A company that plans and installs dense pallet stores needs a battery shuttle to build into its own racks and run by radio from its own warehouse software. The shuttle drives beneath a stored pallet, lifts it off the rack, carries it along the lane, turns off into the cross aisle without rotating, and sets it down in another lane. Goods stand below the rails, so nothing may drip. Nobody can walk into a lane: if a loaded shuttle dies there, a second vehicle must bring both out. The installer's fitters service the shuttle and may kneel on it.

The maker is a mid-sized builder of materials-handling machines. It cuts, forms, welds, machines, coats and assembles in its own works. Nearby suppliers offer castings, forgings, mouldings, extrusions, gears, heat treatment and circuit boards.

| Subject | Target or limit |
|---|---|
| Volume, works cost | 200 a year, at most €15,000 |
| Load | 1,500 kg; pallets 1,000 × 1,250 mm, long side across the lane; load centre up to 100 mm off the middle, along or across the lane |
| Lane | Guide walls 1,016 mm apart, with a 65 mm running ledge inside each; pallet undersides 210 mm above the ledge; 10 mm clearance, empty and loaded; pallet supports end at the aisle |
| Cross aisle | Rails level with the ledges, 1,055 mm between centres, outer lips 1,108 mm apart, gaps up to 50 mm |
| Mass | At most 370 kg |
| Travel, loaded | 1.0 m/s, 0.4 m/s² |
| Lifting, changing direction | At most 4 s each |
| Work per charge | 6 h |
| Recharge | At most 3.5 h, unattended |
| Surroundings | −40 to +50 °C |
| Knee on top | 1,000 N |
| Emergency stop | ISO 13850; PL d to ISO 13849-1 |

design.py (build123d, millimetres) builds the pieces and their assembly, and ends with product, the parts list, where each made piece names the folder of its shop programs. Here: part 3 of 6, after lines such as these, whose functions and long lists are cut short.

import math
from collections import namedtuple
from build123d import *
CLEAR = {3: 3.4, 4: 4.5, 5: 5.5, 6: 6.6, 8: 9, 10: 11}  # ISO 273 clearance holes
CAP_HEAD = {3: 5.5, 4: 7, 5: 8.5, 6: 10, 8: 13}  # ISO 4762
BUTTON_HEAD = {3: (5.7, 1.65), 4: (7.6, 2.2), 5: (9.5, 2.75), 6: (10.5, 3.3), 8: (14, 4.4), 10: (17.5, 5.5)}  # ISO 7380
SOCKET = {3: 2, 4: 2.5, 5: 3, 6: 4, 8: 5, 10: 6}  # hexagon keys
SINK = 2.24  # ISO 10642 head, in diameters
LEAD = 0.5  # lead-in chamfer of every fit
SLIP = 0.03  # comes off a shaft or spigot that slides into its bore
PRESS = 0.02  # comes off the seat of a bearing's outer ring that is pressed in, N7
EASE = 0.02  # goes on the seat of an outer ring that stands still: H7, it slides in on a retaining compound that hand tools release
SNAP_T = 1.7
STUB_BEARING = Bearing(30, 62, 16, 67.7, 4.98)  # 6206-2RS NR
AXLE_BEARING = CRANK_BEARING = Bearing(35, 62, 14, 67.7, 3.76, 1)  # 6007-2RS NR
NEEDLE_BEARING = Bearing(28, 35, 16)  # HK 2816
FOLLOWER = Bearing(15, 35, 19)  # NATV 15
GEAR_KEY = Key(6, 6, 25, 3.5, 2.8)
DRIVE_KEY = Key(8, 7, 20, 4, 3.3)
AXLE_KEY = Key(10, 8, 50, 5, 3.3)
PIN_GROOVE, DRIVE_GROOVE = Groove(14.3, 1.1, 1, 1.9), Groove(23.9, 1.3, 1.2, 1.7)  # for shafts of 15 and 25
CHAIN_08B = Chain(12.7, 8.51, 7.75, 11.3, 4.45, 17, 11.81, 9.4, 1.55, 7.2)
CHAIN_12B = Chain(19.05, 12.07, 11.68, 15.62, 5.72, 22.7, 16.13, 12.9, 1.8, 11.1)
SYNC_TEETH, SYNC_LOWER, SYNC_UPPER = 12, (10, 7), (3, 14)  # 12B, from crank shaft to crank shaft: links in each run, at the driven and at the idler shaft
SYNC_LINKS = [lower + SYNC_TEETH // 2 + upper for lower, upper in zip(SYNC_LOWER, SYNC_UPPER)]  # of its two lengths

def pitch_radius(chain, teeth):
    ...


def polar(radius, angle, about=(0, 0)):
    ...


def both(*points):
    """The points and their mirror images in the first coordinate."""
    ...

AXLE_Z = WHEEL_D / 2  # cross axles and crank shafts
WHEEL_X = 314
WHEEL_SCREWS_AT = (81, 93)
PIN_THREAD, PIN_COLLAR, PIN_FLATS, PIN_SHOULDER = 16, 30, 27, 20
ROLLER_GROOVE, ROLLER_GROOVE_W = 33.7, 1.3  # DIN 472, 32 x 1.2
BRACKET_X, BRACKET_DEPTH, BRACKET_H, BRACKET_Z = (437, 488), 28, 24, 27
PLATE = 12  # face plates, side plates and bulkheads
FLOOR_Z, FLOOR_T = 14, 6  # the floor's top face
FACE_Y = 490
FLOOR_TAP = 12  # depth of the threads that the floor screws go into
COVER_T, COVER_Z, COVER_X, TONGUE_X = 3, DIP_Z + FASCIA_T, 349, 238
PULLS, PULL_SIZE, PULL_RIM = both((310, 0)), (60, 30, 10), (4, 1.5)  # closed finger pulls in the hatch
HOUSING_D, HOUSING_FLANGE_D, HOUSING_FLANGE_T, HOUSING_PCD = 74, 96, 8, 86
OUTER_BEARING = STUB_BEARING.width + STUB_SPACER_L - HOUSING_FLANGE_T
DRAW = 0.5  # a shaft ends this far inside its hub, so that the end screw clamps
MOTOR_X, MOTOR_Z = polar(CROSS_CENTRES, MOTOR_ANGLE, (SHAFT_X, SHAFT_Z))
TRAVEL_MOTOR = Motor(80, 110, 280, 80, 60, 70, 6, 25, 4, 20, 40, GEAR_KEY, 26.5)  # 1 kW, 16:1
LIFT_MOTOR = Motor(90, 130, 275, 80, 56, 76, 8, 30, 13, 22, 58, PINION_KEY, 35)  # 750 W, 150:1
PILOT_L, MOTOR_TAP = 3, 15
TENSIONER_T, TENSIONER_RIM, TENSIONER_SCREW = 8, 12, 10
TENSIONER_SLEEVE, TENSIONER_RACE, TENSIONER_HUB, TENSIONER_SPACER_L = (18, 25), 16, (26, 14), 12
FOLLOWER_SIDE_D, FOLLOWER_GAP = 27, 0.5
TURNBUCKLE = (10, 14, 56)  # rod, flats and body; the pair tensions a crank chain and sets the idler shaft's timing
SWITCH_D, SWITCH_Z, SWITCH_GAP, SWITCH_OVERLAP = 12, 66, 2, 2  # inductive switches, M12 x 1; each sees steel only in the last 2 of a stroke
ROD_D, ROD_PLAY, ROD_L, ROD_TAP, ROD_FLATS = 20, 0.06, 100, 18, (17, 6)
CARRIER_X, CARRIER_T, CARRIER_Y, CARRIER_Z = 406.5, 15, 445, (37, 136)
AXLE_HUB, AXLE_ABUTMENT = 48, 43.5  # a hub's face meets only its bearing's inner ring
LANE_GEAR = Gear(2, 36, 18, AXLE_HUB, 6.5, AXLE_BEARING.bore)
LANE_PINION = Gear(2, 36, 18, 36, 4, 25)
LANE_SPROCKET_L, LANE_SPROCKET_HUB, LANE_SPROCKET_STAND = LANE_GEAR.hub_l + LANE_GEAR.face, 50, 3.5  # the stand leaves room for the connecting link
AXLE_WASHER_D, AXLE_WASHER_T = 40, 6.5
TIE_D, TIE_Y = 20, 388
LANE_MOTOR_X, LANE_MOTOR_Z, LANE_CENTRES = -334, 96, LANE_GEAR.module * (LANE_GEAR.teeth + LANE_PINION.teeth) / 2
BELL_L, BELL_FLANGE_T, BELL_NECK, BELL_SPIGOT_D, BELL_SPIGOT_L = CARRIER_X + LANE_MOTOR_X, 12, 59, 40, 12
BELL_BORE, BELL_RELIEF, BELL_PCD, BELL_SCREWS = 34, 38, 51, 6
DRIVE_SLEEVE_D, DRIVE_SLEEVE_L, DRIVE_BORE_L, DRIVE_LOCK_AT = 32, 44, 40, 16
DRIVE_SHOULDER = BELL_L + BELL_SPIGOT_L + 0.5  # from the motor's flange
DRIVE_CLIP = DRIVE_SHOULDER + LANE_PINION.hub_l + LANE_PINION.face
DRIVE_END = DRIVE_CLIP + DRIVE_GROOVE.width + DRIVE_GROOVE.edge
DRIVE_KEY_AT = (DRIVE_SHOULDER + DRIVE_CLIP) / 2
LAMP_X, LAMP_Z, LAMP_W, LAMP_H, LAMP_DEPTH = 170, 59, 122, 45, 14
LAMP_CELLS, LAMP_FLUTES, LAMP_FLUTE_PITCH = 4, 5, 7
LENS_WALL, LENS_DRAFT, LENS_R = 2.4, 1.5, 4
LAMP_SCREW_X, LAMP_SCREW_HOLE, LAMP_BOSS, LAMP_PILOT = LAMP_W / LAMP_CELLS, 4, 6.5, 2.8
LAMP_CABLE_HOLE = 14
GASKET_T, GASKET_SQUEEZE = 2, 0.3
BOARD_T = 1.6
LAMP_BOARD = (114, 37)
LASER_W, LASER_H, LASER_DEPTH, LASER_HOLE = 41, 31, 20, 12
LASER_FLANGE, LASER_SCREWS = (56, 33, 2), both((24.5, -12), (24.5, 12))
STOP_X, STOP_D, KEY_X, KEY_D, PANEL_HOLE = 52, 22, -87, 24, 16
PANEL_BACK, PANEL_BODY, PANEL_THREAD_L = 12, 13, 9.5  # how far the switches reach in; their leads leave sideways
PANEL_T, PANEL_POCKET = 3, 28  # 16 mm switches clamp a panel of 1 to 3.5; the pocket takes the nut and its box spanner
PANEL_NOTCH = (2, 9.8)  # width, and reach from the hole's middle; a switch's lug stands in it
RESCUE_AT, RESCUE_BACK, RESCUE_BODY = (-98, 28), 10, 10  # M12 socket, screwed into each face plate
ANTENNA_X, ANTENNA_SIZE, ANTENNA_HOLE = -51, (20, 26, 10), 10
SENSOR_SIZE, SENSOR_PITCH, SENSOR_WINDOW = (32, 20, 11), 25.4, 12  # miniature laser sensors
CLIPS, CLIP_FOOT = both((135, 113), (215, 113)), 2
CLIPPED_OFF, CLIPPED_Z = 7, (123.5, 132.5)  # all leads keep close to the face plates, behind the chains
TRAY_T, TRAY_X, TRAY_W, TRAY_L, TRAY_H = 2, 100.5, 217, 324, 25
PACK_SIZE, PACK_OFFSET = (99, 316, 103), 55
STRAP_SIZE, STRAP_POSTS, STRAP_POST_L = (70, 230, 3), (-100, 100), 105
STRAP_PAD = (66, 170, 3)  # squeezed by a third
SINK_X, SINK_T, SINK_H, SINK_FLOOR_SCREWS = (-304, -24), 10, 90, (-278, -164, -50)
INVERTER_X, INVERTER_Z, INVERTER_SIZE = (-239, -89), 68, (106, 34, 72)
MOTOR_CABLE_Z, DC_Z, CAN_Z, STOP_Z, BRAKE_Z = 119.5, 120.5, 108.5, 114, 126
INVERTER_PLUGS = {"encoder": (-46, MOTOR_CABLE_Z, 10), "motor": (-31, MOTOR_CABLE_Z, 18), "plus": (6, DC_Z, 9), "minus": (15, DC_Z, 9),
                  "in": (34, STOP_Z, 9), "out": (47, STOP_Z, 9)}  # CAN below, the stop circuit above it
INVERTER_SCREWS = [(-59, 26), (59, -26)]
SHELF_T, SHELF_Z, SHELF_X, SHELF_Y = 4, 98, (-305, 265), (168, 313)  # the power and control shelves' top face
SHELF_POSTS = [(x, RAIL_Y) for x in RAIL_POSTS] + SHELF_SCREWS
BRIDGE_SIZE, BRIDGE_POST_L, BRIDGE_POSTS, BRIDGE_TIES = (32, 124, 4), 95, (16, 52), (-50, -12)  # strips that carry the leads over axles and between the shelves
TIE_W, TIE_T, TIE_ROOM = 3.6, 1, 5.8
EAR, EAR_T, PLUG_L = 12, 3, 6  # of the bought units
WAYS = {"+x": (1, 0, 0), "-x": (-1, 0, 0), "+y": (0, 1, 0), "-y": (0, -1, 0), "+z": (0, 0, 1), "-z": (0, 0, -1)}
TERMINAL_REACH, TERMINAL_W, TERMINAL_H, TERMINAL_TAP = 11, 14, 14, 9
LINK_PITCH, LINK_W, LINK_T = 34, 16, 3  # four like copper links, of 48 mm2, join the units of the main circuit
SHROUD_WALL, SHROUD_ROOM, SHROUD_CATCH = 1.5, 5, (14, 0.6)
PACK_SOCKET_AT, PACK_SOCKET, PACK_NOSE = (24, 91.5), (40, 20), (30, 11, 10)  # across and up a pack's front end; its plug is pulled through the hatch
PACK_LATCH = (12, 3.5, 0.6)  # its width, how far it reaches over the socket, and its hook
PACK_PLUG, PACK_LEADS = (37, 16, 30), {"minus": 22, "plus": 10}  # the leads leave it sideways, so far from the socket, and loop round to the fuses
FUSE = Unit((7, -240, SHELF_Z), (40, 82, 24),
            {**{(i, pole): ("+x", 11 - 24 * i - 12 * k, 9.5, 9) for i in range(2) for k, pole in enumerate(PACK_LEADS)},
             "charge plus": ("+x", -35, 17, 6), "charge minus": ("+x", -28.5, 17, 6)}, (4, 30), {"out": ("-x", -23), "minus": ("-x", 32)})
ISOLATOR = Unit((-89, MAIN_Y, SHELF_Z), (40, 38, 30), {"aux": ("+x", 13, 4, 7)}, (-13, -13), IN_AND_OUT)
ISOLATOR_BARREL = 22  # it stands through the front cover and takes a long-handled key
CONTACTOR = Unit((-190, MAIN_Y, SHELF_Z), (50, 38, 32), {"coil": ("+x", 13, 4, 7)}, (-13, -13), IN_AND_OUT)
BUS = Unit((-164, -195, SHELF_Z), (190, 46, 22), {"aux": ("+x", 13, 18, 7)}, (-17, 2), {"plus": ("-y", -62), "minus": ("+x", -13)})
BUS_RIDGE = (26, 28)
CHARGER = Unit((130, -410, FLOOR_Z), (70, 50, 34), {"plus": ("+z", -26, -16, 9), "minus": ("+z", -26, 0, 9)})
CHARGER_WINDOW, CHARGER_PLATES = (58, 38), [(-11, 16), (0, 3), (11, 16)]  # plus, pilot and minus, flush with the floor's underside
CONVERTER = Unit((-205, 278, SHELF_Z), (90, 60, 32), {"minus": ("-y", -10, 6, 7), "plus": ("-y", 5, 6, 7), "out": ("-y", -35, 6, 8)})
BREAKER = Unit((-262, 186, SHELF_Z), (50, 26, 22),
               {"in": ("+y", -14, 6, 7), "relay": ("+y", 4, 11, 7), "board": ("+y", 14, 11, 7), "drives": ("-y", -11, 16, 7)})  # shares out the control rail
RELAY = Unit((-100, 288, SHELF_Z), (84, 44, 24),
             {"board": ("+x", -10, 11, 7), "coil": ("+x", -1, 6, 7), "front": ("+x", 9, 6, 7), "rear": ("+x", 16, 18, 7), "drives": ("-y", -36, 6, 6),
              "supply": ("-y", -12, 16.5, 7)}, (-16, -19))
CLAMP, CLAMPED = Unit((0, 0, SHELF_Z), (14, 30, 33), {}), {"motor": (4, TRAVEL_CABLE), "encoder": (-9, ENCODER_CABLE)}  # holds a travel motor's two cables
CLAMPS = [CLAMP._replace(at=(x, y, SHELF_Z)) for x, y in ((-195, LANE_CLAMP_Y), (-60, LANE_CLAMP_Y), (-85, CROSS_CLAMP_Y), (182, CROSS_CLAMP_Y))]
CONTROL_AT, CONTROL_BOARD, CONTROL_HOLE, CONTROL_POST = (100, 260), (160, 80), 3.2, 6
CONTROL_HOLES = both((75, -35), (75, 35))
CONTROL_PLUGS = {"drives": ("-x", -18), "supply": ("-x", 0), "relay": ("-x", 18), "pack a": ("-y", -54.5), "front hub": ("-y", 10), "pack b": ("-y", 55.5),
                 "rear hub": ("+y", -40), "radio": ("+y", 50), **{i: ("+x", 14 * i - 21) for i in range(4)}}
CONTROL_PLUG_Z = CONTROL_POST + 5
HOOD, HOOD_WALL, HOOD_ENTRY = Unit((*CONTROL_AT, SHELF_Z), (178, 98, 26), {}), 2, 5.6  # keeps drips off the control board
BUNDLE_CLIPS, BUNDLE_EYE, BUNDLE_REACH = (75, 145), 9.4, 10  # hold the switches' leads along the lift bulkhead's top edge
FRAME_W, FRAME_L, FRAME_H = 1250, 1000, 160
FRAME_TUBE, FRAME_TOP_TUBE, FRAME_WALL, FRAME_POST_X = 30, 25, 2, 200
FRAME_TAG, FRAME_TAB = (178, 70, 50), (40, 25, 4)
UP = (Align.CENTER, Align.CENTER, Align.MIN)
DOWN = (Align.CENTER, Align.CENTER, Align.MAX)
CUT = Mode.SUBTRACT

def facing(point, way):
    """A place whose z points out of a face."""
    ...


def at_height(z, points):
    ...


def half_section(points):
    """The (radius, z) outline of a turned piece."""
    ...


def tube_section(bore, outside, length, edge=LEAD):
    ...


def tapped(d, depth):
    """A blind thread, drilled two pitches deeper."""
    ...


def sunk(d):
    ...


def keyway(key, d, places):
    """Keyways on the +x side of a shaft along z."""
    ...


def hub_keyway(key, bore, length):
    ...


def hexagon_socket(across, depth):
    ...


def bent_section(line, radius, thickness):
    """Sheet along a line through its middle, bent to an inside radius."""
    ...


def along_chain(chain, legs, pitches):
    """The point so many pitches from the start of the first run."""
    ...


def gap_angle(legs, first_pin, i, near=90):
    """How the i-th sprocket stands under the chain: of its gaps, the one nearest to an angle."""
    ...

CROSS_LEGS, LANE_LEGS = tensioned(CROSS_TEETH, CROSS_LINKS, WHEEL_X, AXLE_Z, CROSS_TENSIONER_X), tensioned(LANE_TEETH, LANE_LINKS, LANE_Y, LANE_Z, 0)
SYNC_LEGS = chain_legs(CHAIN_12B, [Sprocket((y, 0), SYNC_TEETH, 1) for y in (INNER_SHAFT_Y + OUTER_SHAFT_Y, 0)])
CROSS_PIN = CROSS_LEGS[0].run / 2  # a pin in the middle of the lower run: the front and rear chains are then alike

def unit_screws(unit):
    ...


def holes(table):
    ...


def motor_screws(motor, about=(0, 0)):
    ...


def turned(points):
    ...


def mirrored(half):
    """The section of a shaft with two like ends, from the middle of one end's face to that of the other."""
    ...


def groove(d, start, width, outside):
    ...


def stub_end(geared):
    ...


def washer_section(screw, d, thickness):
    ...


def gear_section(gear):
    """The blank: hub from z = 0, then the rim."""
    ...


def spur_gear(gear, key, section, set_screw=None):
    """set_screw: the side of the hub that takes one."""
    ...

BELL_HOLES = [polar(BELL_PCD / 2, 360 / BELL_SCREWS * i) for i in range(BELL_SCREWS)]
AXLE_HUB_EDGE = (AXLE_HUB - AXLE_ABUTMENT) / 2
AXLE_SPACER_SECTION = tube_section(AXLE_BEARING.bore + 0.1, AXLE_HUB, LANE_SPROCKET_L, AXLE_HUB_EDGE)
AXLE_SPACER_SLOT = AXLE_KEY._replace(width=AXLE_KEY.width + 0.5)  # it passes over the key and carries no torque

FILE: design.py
def make_axle_spacer():
    """Stands in for the gear or sprocket at the one axle end that has none."""
    with BuildPart() as spacer:
        revolve(half_section(AXLE_SPACER_SECTION), Axis.Z)
        hub_keyway(AXLE_SPACER_SLOT, AXLE_BEARING.bore, LANE_SPROCKET_L)
    return spacer.part


def make_axle_washer():
    return turned(washer_section(8, AXLE_WASHER_D, AXLE_WASHER_T))


LANE_GEAR_SECTION = gear_section(LANE_GEAR)
LANE_GEAR_SECTION[1:3] = [(AXLE_ABUTMENT / 2, 0), (AXLE_HUB / 2, AXLE_HUB_EDGE)]


def make_lane_gear():
    return spur_gear(LANE_GEAR, AXLE_KEY, LANE_GEAR_SECTION)


def make_lane_pinion():
    return spur_gear(LANE_PINION, DRIVE_KEY, gear_section(LANE_PINION))


TIE_SECTION = mirrored([(TIE_D / 2, CARRIER_X - LEAD), (TIE_D / 2 - LEAD, CARRIER_X), (0, CARRIER_X)])


def make_tie_bar():
    with BuildPart() as bar:
        revolve(half_section(TIE_SECTION), Axis.Z)
        with Locations(facing((0, 0, -CARRIER_X), "-z"), (0, 0, CARRIER_X)):
            tapped(10, ROD_TAP)
    return bar.part


BELL_SPIGOT, BELL_END, BELL_TAP = (BELL_SPIGOT_D - SLIP) / 2, BELL_L + BELL_SPIGOT_L, 12
NEEDLE_SEAT, NEEDLE_AT = (NEEDLE_BEARING.outside - PRESS) / 2, BELL_END - NEEDLE_BEARING.width
BELL_SECTION = [(TRAVEL_MOTOR.pilot / 2 + LEAD, 0), (TRAVEL_MOTOR.d / 2, 0), (TRAVEL_MOTOR.d / 2, BELL_FLANGE_T), (BELL_NECK / 2, BELL_FLANGE_T),
                (BELL_NECK / 2, BELL_L), (BELL_SPIGOT, BELL_L), (BELL_SPIGOT, BELL_END - LEAD), (BELL_SPIGOT - LEAD, BELL_END), (NEEDLE_SEAT + LEAD, BELL_END),
                (NEEDLE_SEAT, BELL_END - LEAD), (NEEDLE_SEAT, NEEDLE_AT), (BELL_BORE / 2, NEEDLE_AT), (BELL_BORE / 2, PILOT_L + 0.5),
                (TRAVEL_MOTOR.pilot / 2, PILOT_L + 0.5), (TRAVEL_MOTOR.pilot / 2, LEAD)]


def make_motor_bell():
    """Holds the lane gearmotor (on z = 0) to the left carrier, through the side plate, and carries the drive shaft close to its gear."""
    with BuildPart() as bell:
        revolve(half_section(BELL_SECTION), Axis.Z)
        holes({CLEAR[6]: motor_screws(TRAVEL_MOTOR)})
        with at_height(BELL_L, BELL_HOLES):
            tapped(5, BELL_TAP)
    return bell.part


DRIVE_START, DRIVE_BORE, DRIVE_NECK_AT = TRAVEL_MOTOR.collar_l, TRAVEL_MOTOR.shaft_d / 2, TRAVEL_MOTOR.collar_l + DRIVE_SLEEVE_L + 2
DRIVE_RACE, DRIVE_R = (NEEDLE_BEARING.bore - SLIP) / 2, (LANE_PINION.bore - EASE) / 2
SLEEVE_KEYWAY_END, DRIVE_RELIEF = TRAVEL_MOTOR.key_at + GEAR_KEY.length / 2, 8  # the slotting tool runs out into a cross hole

def drive_section(stock=0):
    race = DRIVE_RACE + stock
    return [(0, DRIVE_START + DRIVE_BORE_L), (DRIVE_BORE, DRIVE_START + DRIVE_BORE_L), (DRIVE_BORE, DRIVE_START + LEAD), (DRIVE_BORE + LEAD, DRIVE_START),
            (DRIVE_SLEEVE_D / 2, DRIVE_START), (DRIVE_SLEEVE_D / 2, DRIVE_START + DRIVE_SLEEVE_L), (race, DRIVE_NECK_AT), (race, DRIVE_SHOULDER - LEAD - stock),
            (DRIVE_RACE - LEAD, DRIVE_SHOULDER), (DRIVE_R, DRIVE_SHOULDER), (DRIVE_R, DRIVE_END - LEAD), (DRIVE_R - LEAD, DRIVE_END), (0, DRIVE_END)]


def make_lane_drive_shaft():
    """Its sleeve takes the gearmotor's keyed shaft; its neck is the needle bearing's race, case-hardened and ground."""
    with BuildPart() as shaft:
        revolve(half_section(drive_section()), Axis.Z)
        groove(DRIVE_GROOVE.d, DRIVE_CLIP, DRIVE_GROOVE.width, DRIVE_SLEEVE_D)
        hub_keyway(GEAR_KEY, TRAVEL_MOTOR.shaft_d, SLEEVE_KEYWAY_END)
        with Locations(facing((DRIVE_SLEEVE_D / 2, 0, SLEEVE_KEYWAY_END), "+x")):
            Cylinder(DRIVE_RELIEF / 2, DRIVE_SLEEVE_D / 2 - 7, align=DOWN, mode=CUT)
        with Locations(facing((0, 0, DRIVE_LOCK_AT), "+y")):
            Cylinder(3, DRIVE_SLEEVE_D, align=UP, mode=CUT)
        extrude(keyway(DRIVE_KEY, LANE_PINION.bore, [DRIVE_KEY_AT]), amount=DRIVE_KEY.height, mode=CUT)
    return shaft.part


# ================================================================ lamps
def make_lamp_lens():
    """Four fluted cells; z = 0 is the rim, which presses on the gasket."""
    with BuildPart() as lens:
        with BuildSketch():
            RectangleRounded(LAMP_W, LAMP_H, LENS_R)
        extrude(amount=LAMP_DEPTH, taper=LENS_DRAFT)
        fillet(lens.edges().group_by(Axis.Z)[-1], LENS_WALL + 0.6)
        with BuildSketch():
            RectangleRounded(LAMP_W - 2 * LENS_WALL, LAMP_H - 2 * LENS_WALL, LENS_R - LENS_WALL)
        extrude(amount=LAMP_DEPTH - LENS_WALL, taper=LENS_DRAFT, mode=CUT)
        fillet(lens.edges(Select.LAST).group_by(Axis.Z)[-1], 0.6)
        with at_height(BOARD_T, both((LAMP_SCREW_X, 0))):
            Cone(LAMP_BOSS / 2 - 0.2, LAMP_BOSS / 2, LAMP_DEPTH - LENS_WALL - BOARD_T, align=UP)
            Cone(LAMP_PILOT / 2 + 0.05, LAMP_PILOT / 2 - 0.05, LAMP_DEPTH - LENS_WALL - BOARD_T, align=UP, mode=CUT)
        with BuildSketch(Plane.YZ):
            with Locations((0, LAMP_DEPTH + 9.6)), GridLocations(LAMP_FLUTE_PITCH, 0, LAMP_FLUTES, 1):
                Circle(10)
        extrude(amount=LAMP_W / 2, both=True, mode=CUT)
        with BuildSketch(Plane.XZ):
            with Locations((0, LAMP_DEPTH + 0.9)), GridLocations(LAMP_W / LAMP_CELLS, 0, LAMP_CELLS - 1, 1):
                Circle(1.7)
        extrude(amount=LAMP_H / 2, both=True, mode=CUT)
    return lens.part


def make_lamp_gasket():
    with BuildPart() as gasket:
        with BuildSketch():
            RectangleRounded(LAMP_W, LAMP_H, LENS_R)
        extrude(amount=GASKET_T)
        holes({LAMP_SCREW_HOLE: both((LAMP_SCREW_X, 0)), LAMP_CABLE_HOLE: [(0, 0)]})
    return gasket.part


def make_lamp_board():
    with BuildPart() as board:
        Box(*LAMP_BOARD, BOARD_T, align=UP)
        holes({LAMP_SCREW_HOLE: both((LAMP_SCREW_X, 0))})
    return board.part


# ================================================================ what carries the electrics
def make_control_board():
    with BuildPart() as board:
        Box(*CONTROL_BOARD, BOARD_T, align=UP)
        holes({CONTROL_HOLE: CONTROL_HOLES})
    return board.part


CONTROL_POSTS = [(CONTROL_AT[0] + x, CONTROL_AT[1] + y) for x, y in CONTROL_HOLES]
SHELF_UNITS = [FUSE, ISOLATOR, CONTACTOR, BUS, *CLAMPS, CONVERTER, BREAKER, RELAY, HOOD]
SHELF_TAPPED = {side: {4: [p for unit in SHELF_UNITS if side * unit.at[1] > 0 for p in unit_screws(unit)], **more} for side, more in ((-1, {}), (1, {3: CONTROL_POSTS}))}


def shelf(side):
    with BuildPart() as plate:
        with BuildSketch():
            with Locations((sum(SHELF_X) / 2, side * sum(SHELF_Y) / 2)):
                RectangleRounded(SHELF_X[1] - SHELF_X[0], SHELF_Y[1] - SHELF_Y[0], 5)
        extrude(amount=SHELF_T)
        holes({CLEAR[6]: [(x, side * y) for x, y in SHELF_POSTS], **SHELF_TAPPED[side]})
    return plate.part


def make_power_shelf():
    return shelf(-1)


def make_control_shelf():
    return shelf(1)


LINK_HOLES = both((LINK_PITCH / 2, 0))


def make_busbar_link():
    with BuildPart() as link:
        with BuildSketch():
            RectangleRounded(LINK_PITCH + LINK_W, LINK_W, 3)
        extrude(amount=LINK_T)
        holes({CLEAR[6]: LINK_HOLES})
    return link.part


BRIDGE_NOTCH = (TIE_W + 1.4, TIE_T + 0.2)


def make_cable_bridge():
    """Stands on two posts at its +y end; the ties lie in its notches."""
    with BuildPart() as strip:
        with BuildSketch():
            RectangleRounded(*BRIDGE_SIZE[:2], 4)
            with Locations(*both(*[(BRIDGE_SIZE[0] / 2, y) for y in BRIDGE_TIES])):
                RectangleRounded(2 * BRIDGE_NOTCH[1], BRIDGE_NOTCH[0], 0.6, mode=CUT)
        extrude(amount=BRIDGE_SIZE[2])
        with at_height(BRIDGE_SIZE[2], [(0, y) for y in BRIDGE_POSTS]):
            sunk(6)
    return strip.part


SINK_TAPPED = [(x + s * u, INVERTER_Z + v) for x in INVERTER_X for s in (1, -1) for u, v in INVERTER_SCREWS]


def make_heat_sink_plate():
    """Stands on the floor, which it passes the inverters' heat to."""
    with BuildPart() as plate:
        with BuildSketch():
            with Locations((sum(SINK_X) / 2, FLOOR_Z + SINK_H / 2)):
                RectangleRounded(SINK_X[1] - SINK_X[0], SINK_H, 3)
        extrude(amount=SINK_T)
        holes({4: SINK_TAPPED})
        with Locations(*[facing((x, FLOOR_Z, SINK_T / 2), "-y") for x in SINK_FLOOR_SCREWS]):
            tapped(6, FLOOR_TAP)
    return plate.part


TRAY_RELIEF = 8  # the flanges stop short of the corners


def make_battery_tray():
    with BuildPart() as tray:
        for plane, across, along in (Plane.XZ, TRAY_W, TRAY_L), (Plane.YZ, TRAY_L, TRAY_W):
            half = (across - TRAY_T) / 2
            line = [(-half, TRAY_H), (-half, TRAY_T / 2), (half, TRAY_T / 2), (half, TRAY_H)]
            extrude(plane * bent_section(line, TRAY_T, TRAY_T), amount=along / 2 - TRAY_RELIEF, both=True)
        holes({CLEAR[6]: [(0, y) for y in STRAP_POSTS]})
    return tray.part


def make_battery_strap():
    with BuildPart() as strap:
        with BuildSketch():
            RectangleRounded(*STRAP_SIZE[:2], 10)
        extrude(amount=STRAP_SIZE[2])
        holes({CLEAR[6]: [(0, y) for y in STRAP_POSTS]})
    return strap.part


def make_strap_pad():
    with BuildPart() as pad:
        with BuildSketch():
            RectangleRounded(*STRAP_PAD[:2], 5)
        extrude(amount=STRAP_PAD[2])
    return pad.part


# ================================================================ bought: fasteners, bearings, chains
def shank(d, length):
    return [(0, -length), (0.4 * d, -length), (d / 2, 0.1 * d - length)]


def screw(section, across, top, depth):
    with BuildPart() as piece:
        revolve(half_section(section), Axis.Z)
        with Locations((0, 0, top)):
            add(hexagon_socket(across, depth), mode=CUT)
    return piece.part


def make_cap_screw(d, length):
    r = CAP_HEAD[d] / 2
    return screw(shank(d, length) + [(d / 2, 0), (r, 0), (r, 0.9 * d), (0.9 * r, d), (0, d)], SOCKET[d] * 1.25, d, 0.55 * d)


def make_sunk_screw(d, length):
    return screw(shank(d, length) + [(d / 2, (1 - SINK) * d / 2), (SINK * d / 2, 0), (0, 0)], SOCKET[d], 0, 0.44 * d)


def make_hexagon_bolt(d, length, across, height):
    with BuildPart() as bolt:
        revolve(half_section(shank(d, length) + [(d / 2, 0), (0, 0)]), Axis.Z)
        with BuildSketch():
            RegularPolygon(across / 2, 6, major_radius=False)
        extrude(amount=height)
    return bolt.part


def make_set_screw(d, length):
    return screw(shank(d, length) + [(d / 2, 0), (0, 0)], d / 2, 0, 0.39 * d)


def make_shoulder_screw(size):
    r, neck, head, top = (size.d - EASE) / 2, size.neck / 2, size.head / 2, size.length + size.head_h
    return screw(shank(size.thread, size.thread_l) + [(size.thread / 2, -size.neck_l), (neck, -size.neck_l), (neck, 0), (r, 0), (r, size.length), (head, size.length),
                                                      (head, top - 0.7), (head - 0.7, top), (0, top)], size.socket, top, 0.56 * size.head_h)


def domed_screw(d, length, head, height, across):
    r = head / 2
    with BuildPart() as piece:
        with BuildSketch(Plane.XZ):
            with BuildLine():
                Polyline((0.4 * r, height), (0, height), *shank(d, length), (d / 2, 0), (r, 0), (r, 0.15 * height))
                ThreePointArc((r, 0.15 * height), (0.75 * r, 0.68 * height), (0.4 * r, height))
            make_face()
        revolve(axis=Axis.Z)
        with Locations((0, 0, height)):
            add(hexagon_socket(across, 0.6 * height), mode=CUT)
    return piece.part


def make_button_screw(d, length):
    return domed_screw(d, length, *BUTTON_HEAD[d], SOCKET[d])


def make_tapping_screw():
    return domed_screw(3.5, 22, 6.6, 2.9, 2)


TERMINAL_WASHER = (12.5, 1.3)


def make_terminal_screw():
    with BuildPart() as piece:
        with Locations((0, 0, TERMINAL_WASHER[1])):
            add(make_button_screw(6, 12))
        Cylinder(TERMINAL_WASHER[0] / 2, TERMINAL_WASHER[1], align=UP)
    return piece.part


def make_spring_pin(d, length):
    with BuildPart() as pin:
        revolve(half_section(tube_section(0.6 * d, d, length)), Axis.Z)
        Box(d, 0.1 * d, length, align=(Align.MIN, Align.CENTER, Align.MIN), mode=CUT)
    return pin.part


def make_sleeve(bore, outside, length):
    return turned(tube_section(bore, outside, length, 0.2))


def make_nut(d, across, height):
    with BuildPart() as nut:
        with BuildSketch():
            RegularPolygon(across / 2, 6, major_radius=False)
            Circle(d / 2, mode=CUT)
        extrude(amount=height)
    return nut.part


def make_standoff(d, across, length, stud=0):
    """Tapped at the top, and at the foot too unless it has a stud there."""
    depth = min(2.5 * d, length - 1)
    with BuildPart() as post:
        with BuildSketch():
            RegularPolygon(across / 2, 6, major_radius=False, rotation=30)
        extrude(amount=length)
        with Locations((0, 0, length), *([] if stud else [facing((0, 0, 0), "-z")])):
            Cylinder(d / 2, depth, align=DOWN, mode=CUT)
        if stud:
            Cylinder(d / 2, stud, align=DOWN)
    return post.part


def make_key(key, square=False):
    """Its underside lies on x = 0, its length along z."""
    with BuildPart() as piece:
        with BuildSketch(Plane.YZ):
            if square:
                Rectangle(key.width, key.length)
            else:
                SlotOverall(key.length, key.width, rotation=90)
        extrude(amount=key.height)
    return piece.part


def make_external_circlip(size):
    r, band = size.d / 2, 1.5 * size.ring + 0.25
    with BuildPart() as ring:
        with BuildSketch():
            with Locations((0, 0.45)):
                Circle(r + band)
            with Locations(*both((3.35, -r - 0.9))):
                Circle(2)
                Circle(0.85, mode=CUT)
            Circle(r, mode=CUT)
            Rectangle(3.3, 2 * r, align=(Align.CENTER, Align.MAX), mode=CUT)
        extrude(amount=size.ring)
    return ring.part


def make_internal_circlip():
    r = ROLLER_GROOVE / 2
    with BuildPart() as ring:
        with BuildSketch():
            Circle(r)
            with Locations((0, -0.65)):
                Circle(r - 2.55, mode=CUT)
            with Locations(*both((5.8, 3.9 - r))):
                Circle(2.6)
                Circle(1.25, mode=CUT)
            Rectangle(6.6, 2 * r, align=(Align.CENTER, Align.MAX), mode=CUT)
        extrude(amount=1.2)
    return ring.part


def race(bearing):
    return bearing.bore + 0.32 * (bearing.outside - bearing.bore)


def make_inner_ring(bearing):
    r, big, corner = bearing.bore / 2, race(bearing) / 2, bearing.corner
    return turned([(r + corner, 0), (big, 0), (big, bearing.width), (r + corner, bearing.width), *([(r, bearing.width - corner), (r, corner)] if corner else [])])


def make_outer_ring(bearing):
    """With balls and seals; a snap ring stands next to z = 0."""
    section = tube_section(race(bearing) + 0.5, bearing.outside, bearing.width, 0.3)
    if bearing.snap:
        section[3:3] = [(bearing.outside / 2, bearing.stand - SNAP_T), (bearing.snap / 2, bearing.stand - SNAP_T), (bearing.snap / 2, bearing.stand), (bearing.outside / 2, bearing.stand)]
    return turned(section)


def make_follower_ring():
    r, side, top = FOLLOWER.bore / 2, FOLLOWER_SIDE_D / 2, FOLLOWER.width
    return turned([(r, 0), (side, 0), (side, 2.5), (10, 2.5), (10, top - 2.5), (side, top - 2.5), (side, top), (r, top)])


def make_follower_roller():
    r, side, low, top = FOLLOWER.outside / 2, FOLLOWER_SIDE_D / 2 + 0.1, FOLLOWER_GAP, FOLLOWER.width - FOLLOWER_GAP
    return turned([(side, low), (r - LEAD, low), (r, low + LEAD), (r, top - LEAD), (r - LEAD, top), (side, top), (side, top - 2.1), (10.05, top - 2.1), (10.05, 2.6), (side, 2.6)])


def make_idler_sleeve():
    """The inner race of a tensioner's idler, about z = 0."""
    (d, length), end = TENSIONER_SLEEVE, TENSIONER_HUB[1] / 2 + 0.1
    return turned(mirrored([(TENSIONER_RACE / 2, end), (d / 2, end), (d / 2, length / 2), (TENSIONER_SCREW / 2 + 0.05, length / 2)]))


def make_sprocket(chain, teeth, bore, key, hub, length, nose=0, stand=0, set_screw=False):
    """The teeth stand off the hub's end (z = 0), with a gap and the keyway on +x; a nose on the hub meets only a bearing's inner ring."""
    seat_r, flank, pitch_r = 0.505 * chain.roller, 0.12 * chain.roller * (teeth + 2), pitch_radius(chain, teeth)
    tip_r, side, t = pitch_r + 0.3 * chain.roller, 0.1 * chain.pitch, math.radians(70 - 45 / teeth)
    root = tip_r - chain.pitch / 2
    end, centre = (pitch_r - seat_r * math.cos(t), seat_r * math.sin(t)), (pitch_r - (seat_r + flank) * math.cos(t), (seat_r + flank) * math.sin(t))
    far, r = math.hypot(*centre), tip_r + 0.3
    tip = polar(r, math.degrees(math.atan2(centre[1], centre[0]) - math.acos((far ** 2 + r ** 2 - flank ** 2) / (2 * far * r))))
    on = polar(flank, math.degrees(sum(math.atan2(p[1] - centre[1], p[0] - centre[0]) for p in (end, tip)) / 2), centre)
    top = [(hub / 2, length - LEAD), (nose / 2, length - LEAD), (nose / 2, length)] if nose else [(hub / 2, length)]
    with BuildPart() as sprocket:
        rim = [(r, stand + z) for r, z in ((root, 0), (tip_r, side), (tip_r, chain.tooth - side), (root, chain.tooth), (hub / 2, chain.tooth))]
        revolve(half_section([(bore / 2, 0), *([(hub / 2, 0), (hub / 2, stand)] if stand else []), *rim, *top, (bore / 2, length)]), Axis.Z)
        with BuildSketch(mode=Mode.PRIVATE) as gap:
            with BuildLine():
                ThreePointArc(end, (pitch_r - seat_r, 0), (end[0], -end[1]))
                ThreePointArc((end[0], -end[1]), (on[0], -on[1]), (tip[0], -tip[1]))
                Polyline((tip[0], -tip[1]), (r + 1, -tip[1]), (r + 1, tip[1]), tip)
                ThreePointArc(tip, on, end)
            make_face()
        with BuildSketch(Plane.XY.offset(stand)):
            with PolarLocations(0, teeth):
                add(gap.sketch)
        extrude(amount=chain.tooth, mode=CUT)
        if key:
            hub_keyway(key, bore, length)
        if set_screw:
            with Locations(facing((0, 0, (length + chain.tooth) / 2), "-x")):
                Cylinder(3, hub, align=UP, mode=CUT)
    return sprocket.part


def chain_link(chain, outer):
    inside = chain.over_inner + 0.1 if outer else chain.inside
    over = inside + 2 * chain.plate if outer else chain.over_inner
    with BuildPart() as link:
        with BuildSketch(Plane.XY.offset(inside / 2), Plane.XY.offset(-over / 2)):
            SlotCenterToCenter(chain.pitch, chain.height)
            with Locations(*[(0, s * (chain.waist + chain.pitch) / 2) for s in (-1, 1)]):
                Circle(chain.pitch / 2, mode=CUT)
        extrude(amount=(over - inside) / 2)
        with Locations(*both((chain.pitch / 2, 0))):
            if outer:
                Cylinder(chain.pin / 2, chain.width)
            else:
                Cylinder(chain.roller / 2, inside)
                Cylinder(chain.pin / 2 + 0.04, chain.width, mode=CUT)
    return link.part.solid()


def between(p, q):
    return Location((p + q) / 2, (0, 0, math.degrees(math.atan2(q.Y - p.Y, q.X - p.X))))


def chain_length(chain, legs, first_pin, links):
    """Begins with an outer link."""
    pair, pins = [chain_link(chain, outer) for outer in (True, False)], [along_chain(chain, legs, first_pin + i) for i in range(links + 1)]
    return [pair[i % 2].moved(between(pins[i], pins[i + 1])) for i in range(links)]


def make_chain(legs, first_pin, links):
    return Part(Compound(chain_length(CHAIN_08B, legs, first_pin, links)).wrapped)


def turnbuckle(chain, span):
    """Two eye bolts, right and left hand, in a hexagon body with its lock nuts."""
    rod, flats, body = TURNBUCKLE
    with BuildPart() as buckle:
        Cylinder(rod / 2, span, rotation=(0, 90, 0))
        with BuildSketch(Plane.YZ):
            RegularPolygon(flats / 2, 6, major_radius=False)
        extrude(amount=body / 2, both=True)
        with Locations(*both((span / 2, 0))):
            Cylinder(chain.height / 2, chain.over_inner)
            Hole(chain.pin / 2 + 0.04)
    return buckle.part.solid()


def make_sync_chain():
    """A crank turns only half a turn, so the turnbuckles stay in the straight runs."""
    starts = SYNC_LOWER[0] - SYNC_LINKS[0], SYNC_LEGS[0].run - SYNC_LOWER[1]
    links = [link for start, count in zip(starts, SYNC_LINKS) for link in chain_length(CHAIN_12B, SYNC_LEGS, start, count)]
    gaps = [[along_chain(CHAIN_12B, SYNC_LEGS, pin) for pin in (starts[i] + SYNC_LINKS[i], starts[1 - i])] for i in (0, 1)]
    return Part(Compound(links + [turnbuckle(CHAIN_12B, (q - p).length).moved(between(p, q)) for p, q in gaps]).wrapped)


# ================================================================ bought: motors and electrics
GLAND_L = 18


def gearmotor_case(motor, plugs):
    """Planetary reducer, servo motor, brake and encoder, down from the flange on z = 0; plugs: (x, y, z of the mouth, diameter)."""
    r, end = motor.d / 2, -motor.length
    with BuildPart() as case:
        revolve(half_section([(0, -motor.reducer_l), (r - 2, -motor.reducer_l), (r - 2, -30), (r, -30), (r, -LEAD), (r - LEAD, 0), (motor.pilot / 2 - 0.01, 0),
                              (motor.pilot / 2 - 0.01, PILOT_L - LEAD), (motor.pilot / 2 - LEAD, PILOT_L), (motor.collar_d / 2 + 0.05, PILOT_L),
                              (motor.collar_d / 2 + 0.05, -20.1), (0, -20.1)]), Axis.Z)
        for start, stop, corner in (20 - motor.reducer_l, -motor.reducer_l - 10, 5), (-motor.reducer_l - 10, end + 70, 14), (end + 70, end + 25, 8), (end + 25, end, 11):
            with BuildSketch(Plane.XY.offset(start)) as section:
                Rectangle(motor.square, motor.square)
                chamfer(section.vertices(), corner)
            extrude(amount=stop - start)
        with Locations(*motor_screws(motor)):
            Cylinder(motor.screw / 2, MOTOR_TAP, align=DOWN, mode=CUT)
        for x, y, z, d in plugs:
            with Locations((x, y, z)):
                Cylinder(d / 2, GLAND_L, align=UP)
            if y > motor.square / 2:
                with Locations((x, y, z + GLAND_L - 6)):
                    Box(d - 2, y - motor.square / 2 + 10, 10, align=(Align.CENTER, Align.MAX, Align.CENTER))
    return case.part


CROSS_MOTOR_PLUGS = [(x, MOTOR_CABLE_Z - MOTOR_Z, -208, d) for x, d in ((0, 20), (-24, 10))]  # power and brake; encoder
LANE_MOTOR_PLUGS = [(x, MOTOR_CABLE_Z - LANE_MOTOR_Z, -297, d) for x, d in ((16, 20), (-14, 10))]
LIFT_MOTOR_PLUGS = [(x, MOTOR_CABLE_Z - AXLE_Z, -141, d) for x, d in ((18, 17), (-18, 10))]


def make_cross_gearmotor():
    return gearmotor_case(TRAVEL_MOTOR, CROSS_MOTOR_PLUGS)


def make_lane_gearmotor():
    return gearmotor_case(TRAVEL_MOTOR, LANE_MOTOR_PLUGS)


def make_lift_gearmotor():
    return gearmotor_case(LIFT_MOTOR, LIFT_MOTOR_PLUGS)


def make_gearmotor_shaft(motor, end_screw=0):
    collar, r = motor.collar_d / 2, motor.shaft_d / 2 - 0.01
    with BuildPart() as shaft:
        revolve(half_section([(0, -20), (collar, -20), (collar, motor.collar_l), (r, motor.collar_l), (r, motor.shaft_l - LEAD), (r - LEAD, motor.shaft_l), (0, motor.shaft_l)]), Axis.Z)
        extrude(keyway(motor.key, motor.shaft_d, [motor.key_at]), amount=motor.key.height, mode=CUT)
        if end_screw:
            with Locations((0, 0, motor.shaft_l)):
                Cylinder(end_screw / 2, MOTOR_TAP + end_screw / 2, align=DOWN, mode=CUT)
    return shaft.part


def plug_mouth(size, plug):
    way, u, v, d = plug
    reach = dict(zip("xyz", (size[0] / 2, size[1] / 2, size[2])))[way[1]] + PLUG_L
    reach = -reach if way[0] == "-" else reach
    return {"x": (reach, u, v), "y": (u, reach, v), "z": (u, v, reach)}[way[1]]


def terminal(unit, name):
    """The mouth of its thread, from the unit's origin."""
    way, across = unit.terminals[name]
    return Vector(plug_mouth(unit.size, (way, across, TERMINAL_H, 0))) + Vector(WAYS[way]) * (TERMINAL_REACH - PLUG_L)


def make_unit(unit):
    """A housed electrical unit with two screw ears, its plugs and its terminals."""
    ears = unit_screws(unit._replace(at=(0, 0, 0)))
    with BuildPart() as box:
        with BuildSketch():
            RectangleRounded(*unit.size[:2], 2)
        extrude(amount=unit.size[2])
        fillet(box.edges().group_by(Axis.Z)[-1], 1.5)
        with Locations(*[(x - math.copysign(2, x), y) for x, y in ears]):
            Box(EAR + 4, EAR, EAR_T, align=UP)
        holes({CLEAR[4]: ears})
        for plug in unit.plugs.values():
            with Locations(facing(plug_mouth(unit.size, plug), plug[0])):
                Cylinder(plug[3] / 2, PLUG_L + 2, align=DOWN)
        for name, (way, across) in unit.terminals.items():
            with Locations(Plane(origin=terminal(unit, name), x_dir=WAYS[way], z_dir=WAYS["+z"])):
                with Locations((-TERMINAL_REACH - 2, 0)):
                    Box(TERMINAL_REACH + 2 + TERMINAL_W / 2, TERMINAL_W, TERMINAL_H, align=(Align.MIN, Align.CENTER, Align.MAX))
                Cylinder(3, TERMINAL_TAP, align=DOWN, mode=CUT)
    return box.part


def make_link_shroud():
    """Covers a link (its underside is z = 0) and its two screws; two tongues with sloped catches snap under the link's edges."""
    inside, top, (length, lip) = LINK_W / 2, LINK_T + SHROUD_ROOM, SHROUD_CATCH
    with BuildPart() as shroud:
        Box(LINK_PITCH + LINK_W + 2 * SHROUD_WALL, LINK_W + 2 * SHROUD_WALL, top + SHROUD_WALL, align=UP)
        Box(LINK_PITCH + LINK_W, LINK_W, top, align=UP, mode=CUT)
        with Locations(*both((length / 2 + 0.5, 0))):
            Box(1, 2 * LINK_W, top, align=UP, mode=CUT)
        with BuildSketch(Plane.YZ):
            Polygon((inside - lip, 0), (inside, -2), (inside + SHROUD_WALL, -2), (inside + SHROUD_WALL, 0), align=None)
            mirror(about=Plane.YZ)
        extrude(amount=length / 2, both=True)
    return shroud.part


def make_isolator():
    top = COVER_Z + COVER_T - SHELF_Z
    with BuildPart() as switch:
        add(make_unit(ISOLATOR))
        Cylinder(ISOLATOR_BARREL / 2, top, align=UP)
        with Locations((0, 0, top)):
            Cylinder(5, 10, align=DOWN, mode=CUT)
            Box(16, 4, 10, align=DOWN, mode=CUT)
    return switch.part


BUS_OUTLETS = [x + s * INVERTER_PLUGS[pole][0] for s in (1, -1) for x in INVERTER_X for pole in ("plus", "minus")]


def make_bus_block():
    (depth, height), (x0, y0, z0) = BUS_RIDGE, BUS.at
    with BuildPart() as block:
        add(make_unit(BUS))
        with Locations((0, (BUS.size[1] - depth) / 2, EAR_T)):
            Box(BUS.size[0], depth, height - EAR_T, align=UP)
        with Locations(*[facing((x - x0, BUS.size[1] / 2 + PLUG_L, DC_Z - z0), "+y") for x in BUS_OUTLETS]):
            Cylinder(4, PLUG_L, align=DOWN)
    return block.part


def charger_plates():
    with BuildSketch(Plane.XY.offset(-FLOOR_T)) as plates:
        for y, width in CHARGER_PLATES:
            with Locations((0, y)):
                Rectangle(CHARGER_WINDOW[0] - 10, width - 5 * bool(y))
    return plates.sketch


def make_charging_block():
    """Its nose fills a window of the floor; the charger's sprung brushes meet its plates from below."""
    with BuildPart() as block:
        add(make_unit(CHARGER))
        with BuildSketch():
            RectangleRounded(CHARGER_WINDOW[0] - 1, CHARGER_WINDOW[1] - 1, 3)
        extrude(amount=-FLOOR_T)
        add(make_charging_plates(), mode=CUT)
    return block.part


def make_charging_plates():
    """Dovetailed in the block's moulding."""
    with BuildPart() as plates:
        extrude(charger_plates(), amount=3, taper=-15)
    return plates.part


def hood_plug(name):
    way, u = CONTROL_PLUGS[name]
    return way, u, CONTROL_PLUG_Z, HOOD_ENTRY


def make_board_hood():
    """Open below, with a split seal round each lead."""
    with BuildPart() as hood:
        add(make_unit(HOOD))
        Box(HOOD.size[0] - 2 * HOOD_WALL, HOOD.size[1] - 2 * HOOD_WALL, HOOD.size[2] - HOOD_WALL, align=UP, mode=CUT)
        with Locations(*[facing(plug_mouth(HOOD.size, hood_plug(name)), hood_plug(name)[0]) for name in CONTROL_PLUGS]):
            Hole(HOOD_ENTRY / 2, PLUG_L + 2 * HOOD_WALL)
    return hood.part


INVERTER_PLUG_DEPTH, RESISTOR_PLUG = 12, (-15, 0)


def make_inverter():
    """Its cold plate lies on y = 0 and its plugs stand on top."""
    length, depth, height = INVERTER_SIZE
    with BuildPart() as inverter:
        with BuildSketch(Plane.XZ):
            RectangleRounded(length + 2 * EAR, height, 3)
            with Locations(*INVERTER_SCREWS):
                Circle(CLEAR[4] / 2, mode=CUT)
        extrude(amount=EAR_T)
        with BuildSketch(Plane.XZ):
            RectangleRounded(length, height, 1)
        extrude(amount=depth)
        for x, z, width in INVERTER_PLUGS.values():
            with Locations((x, -depth / 2, height / 2)):
                Box(width - 0.5, INVERTER_PLUG_DEPTH, z - INVERTER_Z - height / 2 + width / 2, align=UP)
    return inverter.part


PACK_PLUGS = {"data": ("+y", -30, 93, 8)}
PACK_MOUTH = plug_mouth(PACK_SIZE, ("-y", *PACK_SOCKET_AT, 0))


def make_battery_pack():
    with BuildPart() as pack:
        Box(*PACK_SIZE, align=UP)
        fillet(pack.edges().filter_by(Axis.Z), 5)
        chamfer(pack.edges().group_by(Axis.Z)[-1], 1)
        with at_height(PACK_SIZE[2], [(0, -135), (0, 135)]):  # hand grips
            Box(70, 20, 14, align=DOWN, mode=CUT)
        for plug in PACK_PLUGS.values():
            with Locations(facing(plug_mouth(PACK_SIZE, plug), plug[0])):
                Cylinder(plug[3] / 2, PLUG_L, align=DOWN)
        with Locations(Pos(PACK_MOUTH) * Plane.XZ.location):
            Box(*PACK_SOCKET, PLUG_L, align=DOWN)
            Box(*[size + 0.2 for size in PACK_NOSE], align=DOWN, mode=CUT)
            with Locations((0, PACK_SOCKET[1] / 2, -PACK_LATCH[1])):  # for the latch's hook
                Box(PACK_LATCH[0] + 1, 2, PLUG_L - PACK_LATCH[1], align=DOWN, mode=CUT)
    return pack.part


def make_battery_plug():
    """z = 0 meets the pack's socket; its leads leave toward +x. A thumb on the latch's tail lifts its hook."""
    (width, reach, hook), arm, top = PACK_LATCH, PACK_SOCKET[1] / 2, PACK_PLUG[1] / 2
    with BuildPart() as plug:
        Box(*PACK_PLUG, align=UP)
        fillet(plug.edges().filter_by(Axis.Z), 2)
        Box(*PACK_NOSE, align=DOWN)
        chamfer(plug.edges().group_by(Axis.Z)[0], 1)
        with BuildSketch(Plane.YZ):
            Polygon((top, 7), (arm, 7), (arm, -reach), (arm - hook, -reach), (arm, -reach - 2), (arm + 1.5, -reach - 2), (arm + 1.5, 18), (arm, 18), (arm, 8.5), (top, 8.5), align=None)
        extrude(amount=width / 2, both=True)
        with Locations(*[facing((PACK_PLUG[0] / 2, 0, z), "+x") for z in PACK_LEADS.values()]):
            Cylinder(4.5, PLUG_L, align=UP)
    return plug.part


def make_sensor_case():
    """Lies on z = 0 and looks along +x."""
    with BuildPart() as case:
        with BuildSketch():
            RectangleRounded(*SENSOR_SIZE[:2], 2)
        extrude(amount=SENSOR_SIZE[2])
        holes({CLEAR[3]: both((SENSOR_PITCH / 2, 0))})
        with Locations((SENSOR_SIZE[0] / 2, 0, SENSOR_SIZE[2] / 2)):
            Box(1.6, 14, 8, mode=CUT)
    return case.part


def make_sensor_window():
    with BuildPart() as window:
        with Locations((SENSOR_SIZE[0] / 2 - 0.4, 0, SENSOR_SIZE[2] / 2)):
            Box(0.8, 14, 8)
    return window.part


def make_sensor_lamp():
    """A light guide brings it from the rail sensor's back, under its bracket, out to the face."""
    with BuildPart() as lamp:
        with Locations((0, 2.5 - SENSOR_SIZE[1] / 2, 0)):
            Box(SENSOR_SIZE[0] - 4, 4, BRACKET_DEPTH + PLATE, align=DOWN)
    return lamp.part


def make_laser_case():
    """Its flange lies on the face plate (z = 0), which its plug goes through."""
    with BuildPart() as case:
        with BuildSketch():
            RectangleRounded(*LASER_FLANGE[:2], 3)
        extrude(amount=LASER_FLANGE[2])
        holes({CLEAR[3]: LASER_SCREWS})
        with BuildSketch():
            RectangleRounded(LASER_W, LASER_H, 3)
        extrude(amount=LASER_DEPTH - 3)
        Cylinder(5, PLATE + PANEL_BACK, align=DOWN)
    return case.part


def make_laser_window():
    with BuildPart() as window:
        with BuildSketch(Plane.XY.offset(LASER_DEPTH - 3)):
            RectangleRounded(LASER_W, LASER_H, 3)
        extrude(amount=3)
        fillet(window.edges().group_by(Axis.Z)[-1], 1.5)
    return window.part

def panel_barrel(head):
    """A 16 mm panel switch with its lug; its head lies on z = 0."""
    r, body, back = PANEL_HOLE / 2, PANEL_BODY / 2, -PLATE - PANEL_BACK
    with BuildPart() as barrel:
        revolve(half_section([(0, back), (body, back), (body, -PANEL_THREAD_L), (r, -PANEL_THREAD_L), (r, 0)] + head), Axis.Z)
        with BuildSketch():
            with Locations((0, PANEL_NOTCH[1] / 2)):
                SlotOverall(PANEL_NOTCH[1] - 0.4, PANEL_NOTCH[0] - 0.3, rotation=90)
        extrude(amount=0.5 - PANEL_T)
    return barrel.part


def make_stop_body():
    return panel_barrel([(10, 0), (10, 4), (5, 4), (5, 7), (0, 7)])


def make_stop_head():
    with BuildPart() as head:
        with Locations((0, 0, 7)):
            Cylinder(STOP_D / 2, 8, align=UP)
        fillet(head.edges().group_by(Axis.Z)[-1], 3)
    return head.part


def make_key_switch():
    with BuildPart() as switch:
        add(panel_barrel([(KEY_D / 2, 0), (KEY_D / 2, 3), (KEY_D / 2 - 3, 7), (6, 7), (6, 9), (0, 9)]))
        with Locations((0, 0, 9)):
            Box(1.8, 7, 8, align=DOWN, mode=CUT)
    return switch.part


RESCUE_THREAD_L = 15


def make_rescue_socket():
    """An M12 socket to IEC 61076-2-101, through which a rescue cart's 24 V opens the brakes; its flange lies on z = 0."""
    r, body, back = PIN_THREAD / 2, RESCUE_BODY / 2, -PLATE - RESCUE_BACK
    with BuildPart() as socket:
        with BuildSketch():
            RegularPolygon(9, 6, major_radius=False)
        extrude(amount=4)
        revolve(half_section([(0, back), (body, back), (body, -RESCUE_THREAD_L), (r, -RESCUE_THREAD_L), (r, 0), (0, 0)]), Axis.Z)
        groove(8.4, -5, 9, 6)
        with at_height(4, [(0, 0)] + [polar(2.75, a) for a in range(45, 360, 90)]):
            Hole(0.55, 8)
    return socket.part


def make_grommet(hole, bore):
    """Its flange lies on z = 0."""
    r = hole / 2
    return turned([(bore / 2, -PLATE), (r - LEAD, -PLATE), (r + 0.3, 2 - PLATE), (r + 0.3, 0), (r + 2, 0), (r + 2, 2), (bore / 2, 2)])


def make_cable_clip():
    """Its foot lies on z = 0, round its screw; the leads run along x."""
    low, high = (z - CLIPS[0][1] for z in CLIPPED_Z)
    with BuildPart() as clip:
        with BuildSketch(Plane.YZ):
            with Locations((high / 2 - 2.5, CLIP_FOOT / 2)):
                Rectangle(high + 5, CLIP_FOOT)
            with Locations(((low + high) / 2, (CLIPPED_OFF + 3.5) / 2)):
                RectangleRounded(high - low + 7, CLIPPED_OFF + 3.5, 2)
            with Locations((low, CLIPPED_OFF), (high, CLIPPED_OFF)):
                Circle(2, mode=CUT)
        extrude(amount=5, both=True)
        Hole(CLEAR[4] / 2)
    return clip.part


def make_bundle_clip():
    """A P-clip: its foot lies on z = 0, round its screw; the leads run along y."""
    r = BUNDLE_EYE / 2 + 1
    with BuildPart() as clip:
        with BuildSketch(Plane.XZ):
            with Locations((BUNDLE_REACH / 2 - 2.5, CLIP_FOOT / 2)):
                Rectangle(BUNDLE_REACH + 5, CLIP_FOOT)
            with Locations((BUNDLE_REACH, r + 0.5)):
                Circle(r)
                Circle(BUNDLE_EYE / 2, mode=CUT)
        extrude(amount=5, both=True)
        Hole(CLEAR[4] / 2)
    return clip.part


def make_cable_clamp():
    with BuildPart() as clamp:
        add(make_unit(CLAMP))
        for y, d in CLAMPED.values():
            with Locations(facing((0, y, MOTOR_CABLE_Z - SHELF_Z), "+x")):
                Hole(d / 2 + 0.1)
    return clamp.part


def make_cable_tie():
    """Round a bridge (its underside is z = 0) and the leads on it."""
    width, height = BRIDGE_SIZE[0] - 2 * BRIDGE_NOTCH[1], BRIDGE_SIZE[2] + TIE_ROOM
    with BuildPart() as tie:
        with BuildSketch(Plane.XZ):
            with Locations((0, height / 2)):
                RectangleRounded(width + 2 * TIE_T, height + 2 * TIE_T, TIE_T)
                Rectangle(width, height, mode=CUT)
            with Locations((0, height + 2.5)):
                Rectangle(6, 4)
        extrude(amount=TIE_W / 2, both=True)
    return tie.part


def make_finger_pull():
    """Its rim lies on z = 0."""
    (length, width, depth), (rim, thickness) = PULL_SIZE, PULL_RIM
    with BuildPart() as pull:
        with BuildSketch():
            RectangleRounded(length + 2 * rim, width + 2 * rim, 4 + rim)
        extrude(amount=thickness)
        with BuildSketch():
            RectangleRounded(length, width, 4)
        extrude(amount=-depth)
        with BuildSketch():
            RectangleRounded(length - 2 * thickness, width - 2 * thickness, 4 - thickness)
        extrude(amount=thickness - depth, mode=CUT)
        with BuildSketch():  # the lip that the fingers hook under
            with Locations((0, 3)):
                RectangleRounded(length - 2 * thickness, width - 2 * thickness - 6, 4 - thickness)
        extrude(amount=thickness, mode=CUT)
    return pull.part


def make_antenna():
    with BuildPart() as antenna:
        with BuildSketch():
            RectangleRounded(*ANTENNA_SIZE[:2], 3)
        extrude(amount=ANTENNA_SIZE[2], taper=5)
        Cylinder(4, PLATE + PANEL_BACK, align=DOWN)
    return antenna.part


def make_proximity_switch(length):
    """Its sensing face is z = 0."""
    return turned([(0, -length), (4, -length), (4, 4 - length), (SWITCH_D / 2, 4 - length), (SWITCH_D / 2, -2), (5.2, -2), (5.2, 0), (0, 0)])


def make_carrier_frame():
    """Two welded trusses under a flat frame."""
    tube, top = FRAME_TUBE, FRAME_TOP_TUBE
    truss, post_x, truss_y = FRAME_H - top, (FRAME_W - tube) / 2, (FRAME_L - tube) / 2
    bars = []  # middle, size, and the way that the tube runs
    for s in -1, 1:
        bars += [((0, s * truss_y, tube / 2), (FRAME_W - 2 * tube, tube, tube), 0), ((0, s * truss_y, truss - top / 2), (FRAME_W - 2 * tube, tube, top), 0),
                 ((0, s * (FRAME_L - top - 4) / 2, truss + top / 2), (FRAME_W - 2 * top, top, top), 0)]
        bars += [((t * post_x, s * truss_y, truss / 2), (tube, tube, truss), 2) for t in (-1, 1)]
        bars += [((t * FRAME_POST_X, s * truss_y, (truss - top + tube) / 2), (top, top, truss - top - tube), 2) for t in (-1, 1)]
        bars += [((s * x, 0, truss + top / 2), (top, FRAME_L - 4 - cut, top), 1) for x, cut in (((FRAME_W - top) / 2, 0), (FRAME_POST_X, 2 * top))]
    with BuildPart() as frame:
        for middle, size, run in bars:
            with Locations(middle):
                Box(*size)
        for middle, size, run in bars:
            with Locations(middle):
                Box(*[s - 2 * FRAME_WALL for s in size], mode=CUT)
        with at_height(FRAME_H, both(*[(FRAME_POST_X, s * (FRAME_L - top - 4) / 2) for s in (-1, 1)])):
            Box(*FRAME_TAB, align=UP)
        with BuildSketch(Plane.XZ.offset(FRAME_L / 2 - 2)):  # holder for the frame's tag
            with Locations((FRAME_TAG[0], FRAME_H - FRAME_TAG[2] / 2 - 2)):
                Rectangle(*FRAME_TAG[1:])
                Rectangle(FRAME_TAG[1] - 22, FRAME_TAG[2] - 20, mode=CUT)
        extrude(amount=5)
    return frame.part


# ================================================================ places
def on_x(x, y, z, way=1, turn=0):
    """z along the cross aisle; x turned up from the lane's direction."""
    return Location(Plane(origin=(x, y, z), x_dir=(0, *polar(1, turn)), z_dir=(way, 0, 0)))


def on_y(x, y, z, way=-1, turn=0):
    """z along the lane; x turned up from the cross aisle's direction."""
    across, up = polar(1, turn)
    return Location(Plane(origin=(x, y, z), x_dir=(across, 0, up), z_dir=(0, way, 0)))


def along(z):
    return Pos(0, 0, z)


def meshing(turn, teeth, other_teeth, toward):
    """How far a gear is turned to mesh with one that stands at turn; of its teeth, the one nearest upright."""
    angle, step = toward + 180 - 180 / other_teeth - (turn - toward) * teeth / other_teeth, 360 / other_teeth
    return angle + step * round((90 - angle) / step)


def keyed(key, d, z):
    return Pos(d / 2 - key.in_shaft, 0, z)


def set_on(d, z, way="+y", length=6):
    """A set screw whose tip bears on a shaft."""
    return along(z) * facing(Vector(WAYS[way]) * (d / 2 + length), way)


OVER = Rot(180, 0, 0)
HALF_TURNS = [Rot(0, 0, 0), Rot(0, 0, 180)]  # front, rear
FACES = [half * on_y(0, -FACE_Y, 0) for half in HALF_TURNS]
CORNERS = [(-1, -1), (1, -1), (-1, 1), (1, 1)]  # front left, front right, rear left, rear right
SIDES = (-1, 1)


def on_faces(points, z, turn=Rot(0, 0, 0)):
    return [face * Pos(x, y, z) * turn for face in FACES for x, y in points]


def each(places, points, z, turn=Rot(0, 0, 0)):
    return [place * Pos(x, y, z) * turn for place in places for x, y in points]


WHEEL_TURN = [gap_angle(CROSS_LEGS, CROSS_PIN, i, near) for i, near in zip((-1, 0), WHEEL_SCREWS_AT)]
stubs = [on_y(sx * WHEEL_X, sy * FACE_Y, AXLE_Z, sy, WHEEL_TURN[sx > 0]) for sx, sy in CORNERS]
housings = [on_y(sx * WHEEL_X, sy * FACE_Y, AXLE_Z, sy, 90 - 90 * sx) for sx, sy in CORNERS]
stub_bearings = [stub * place for stub in stubs for place in (along(-HOUSING_FLANGE_T), along(OUTER_BEARING + STUB_BEARING.width) * OVER)]
stub_ends = [stub * along(stub_end(sx > 0) - DRAW) * OVER for stub, (sx, sy) in zip(stubs, CORNERS)]
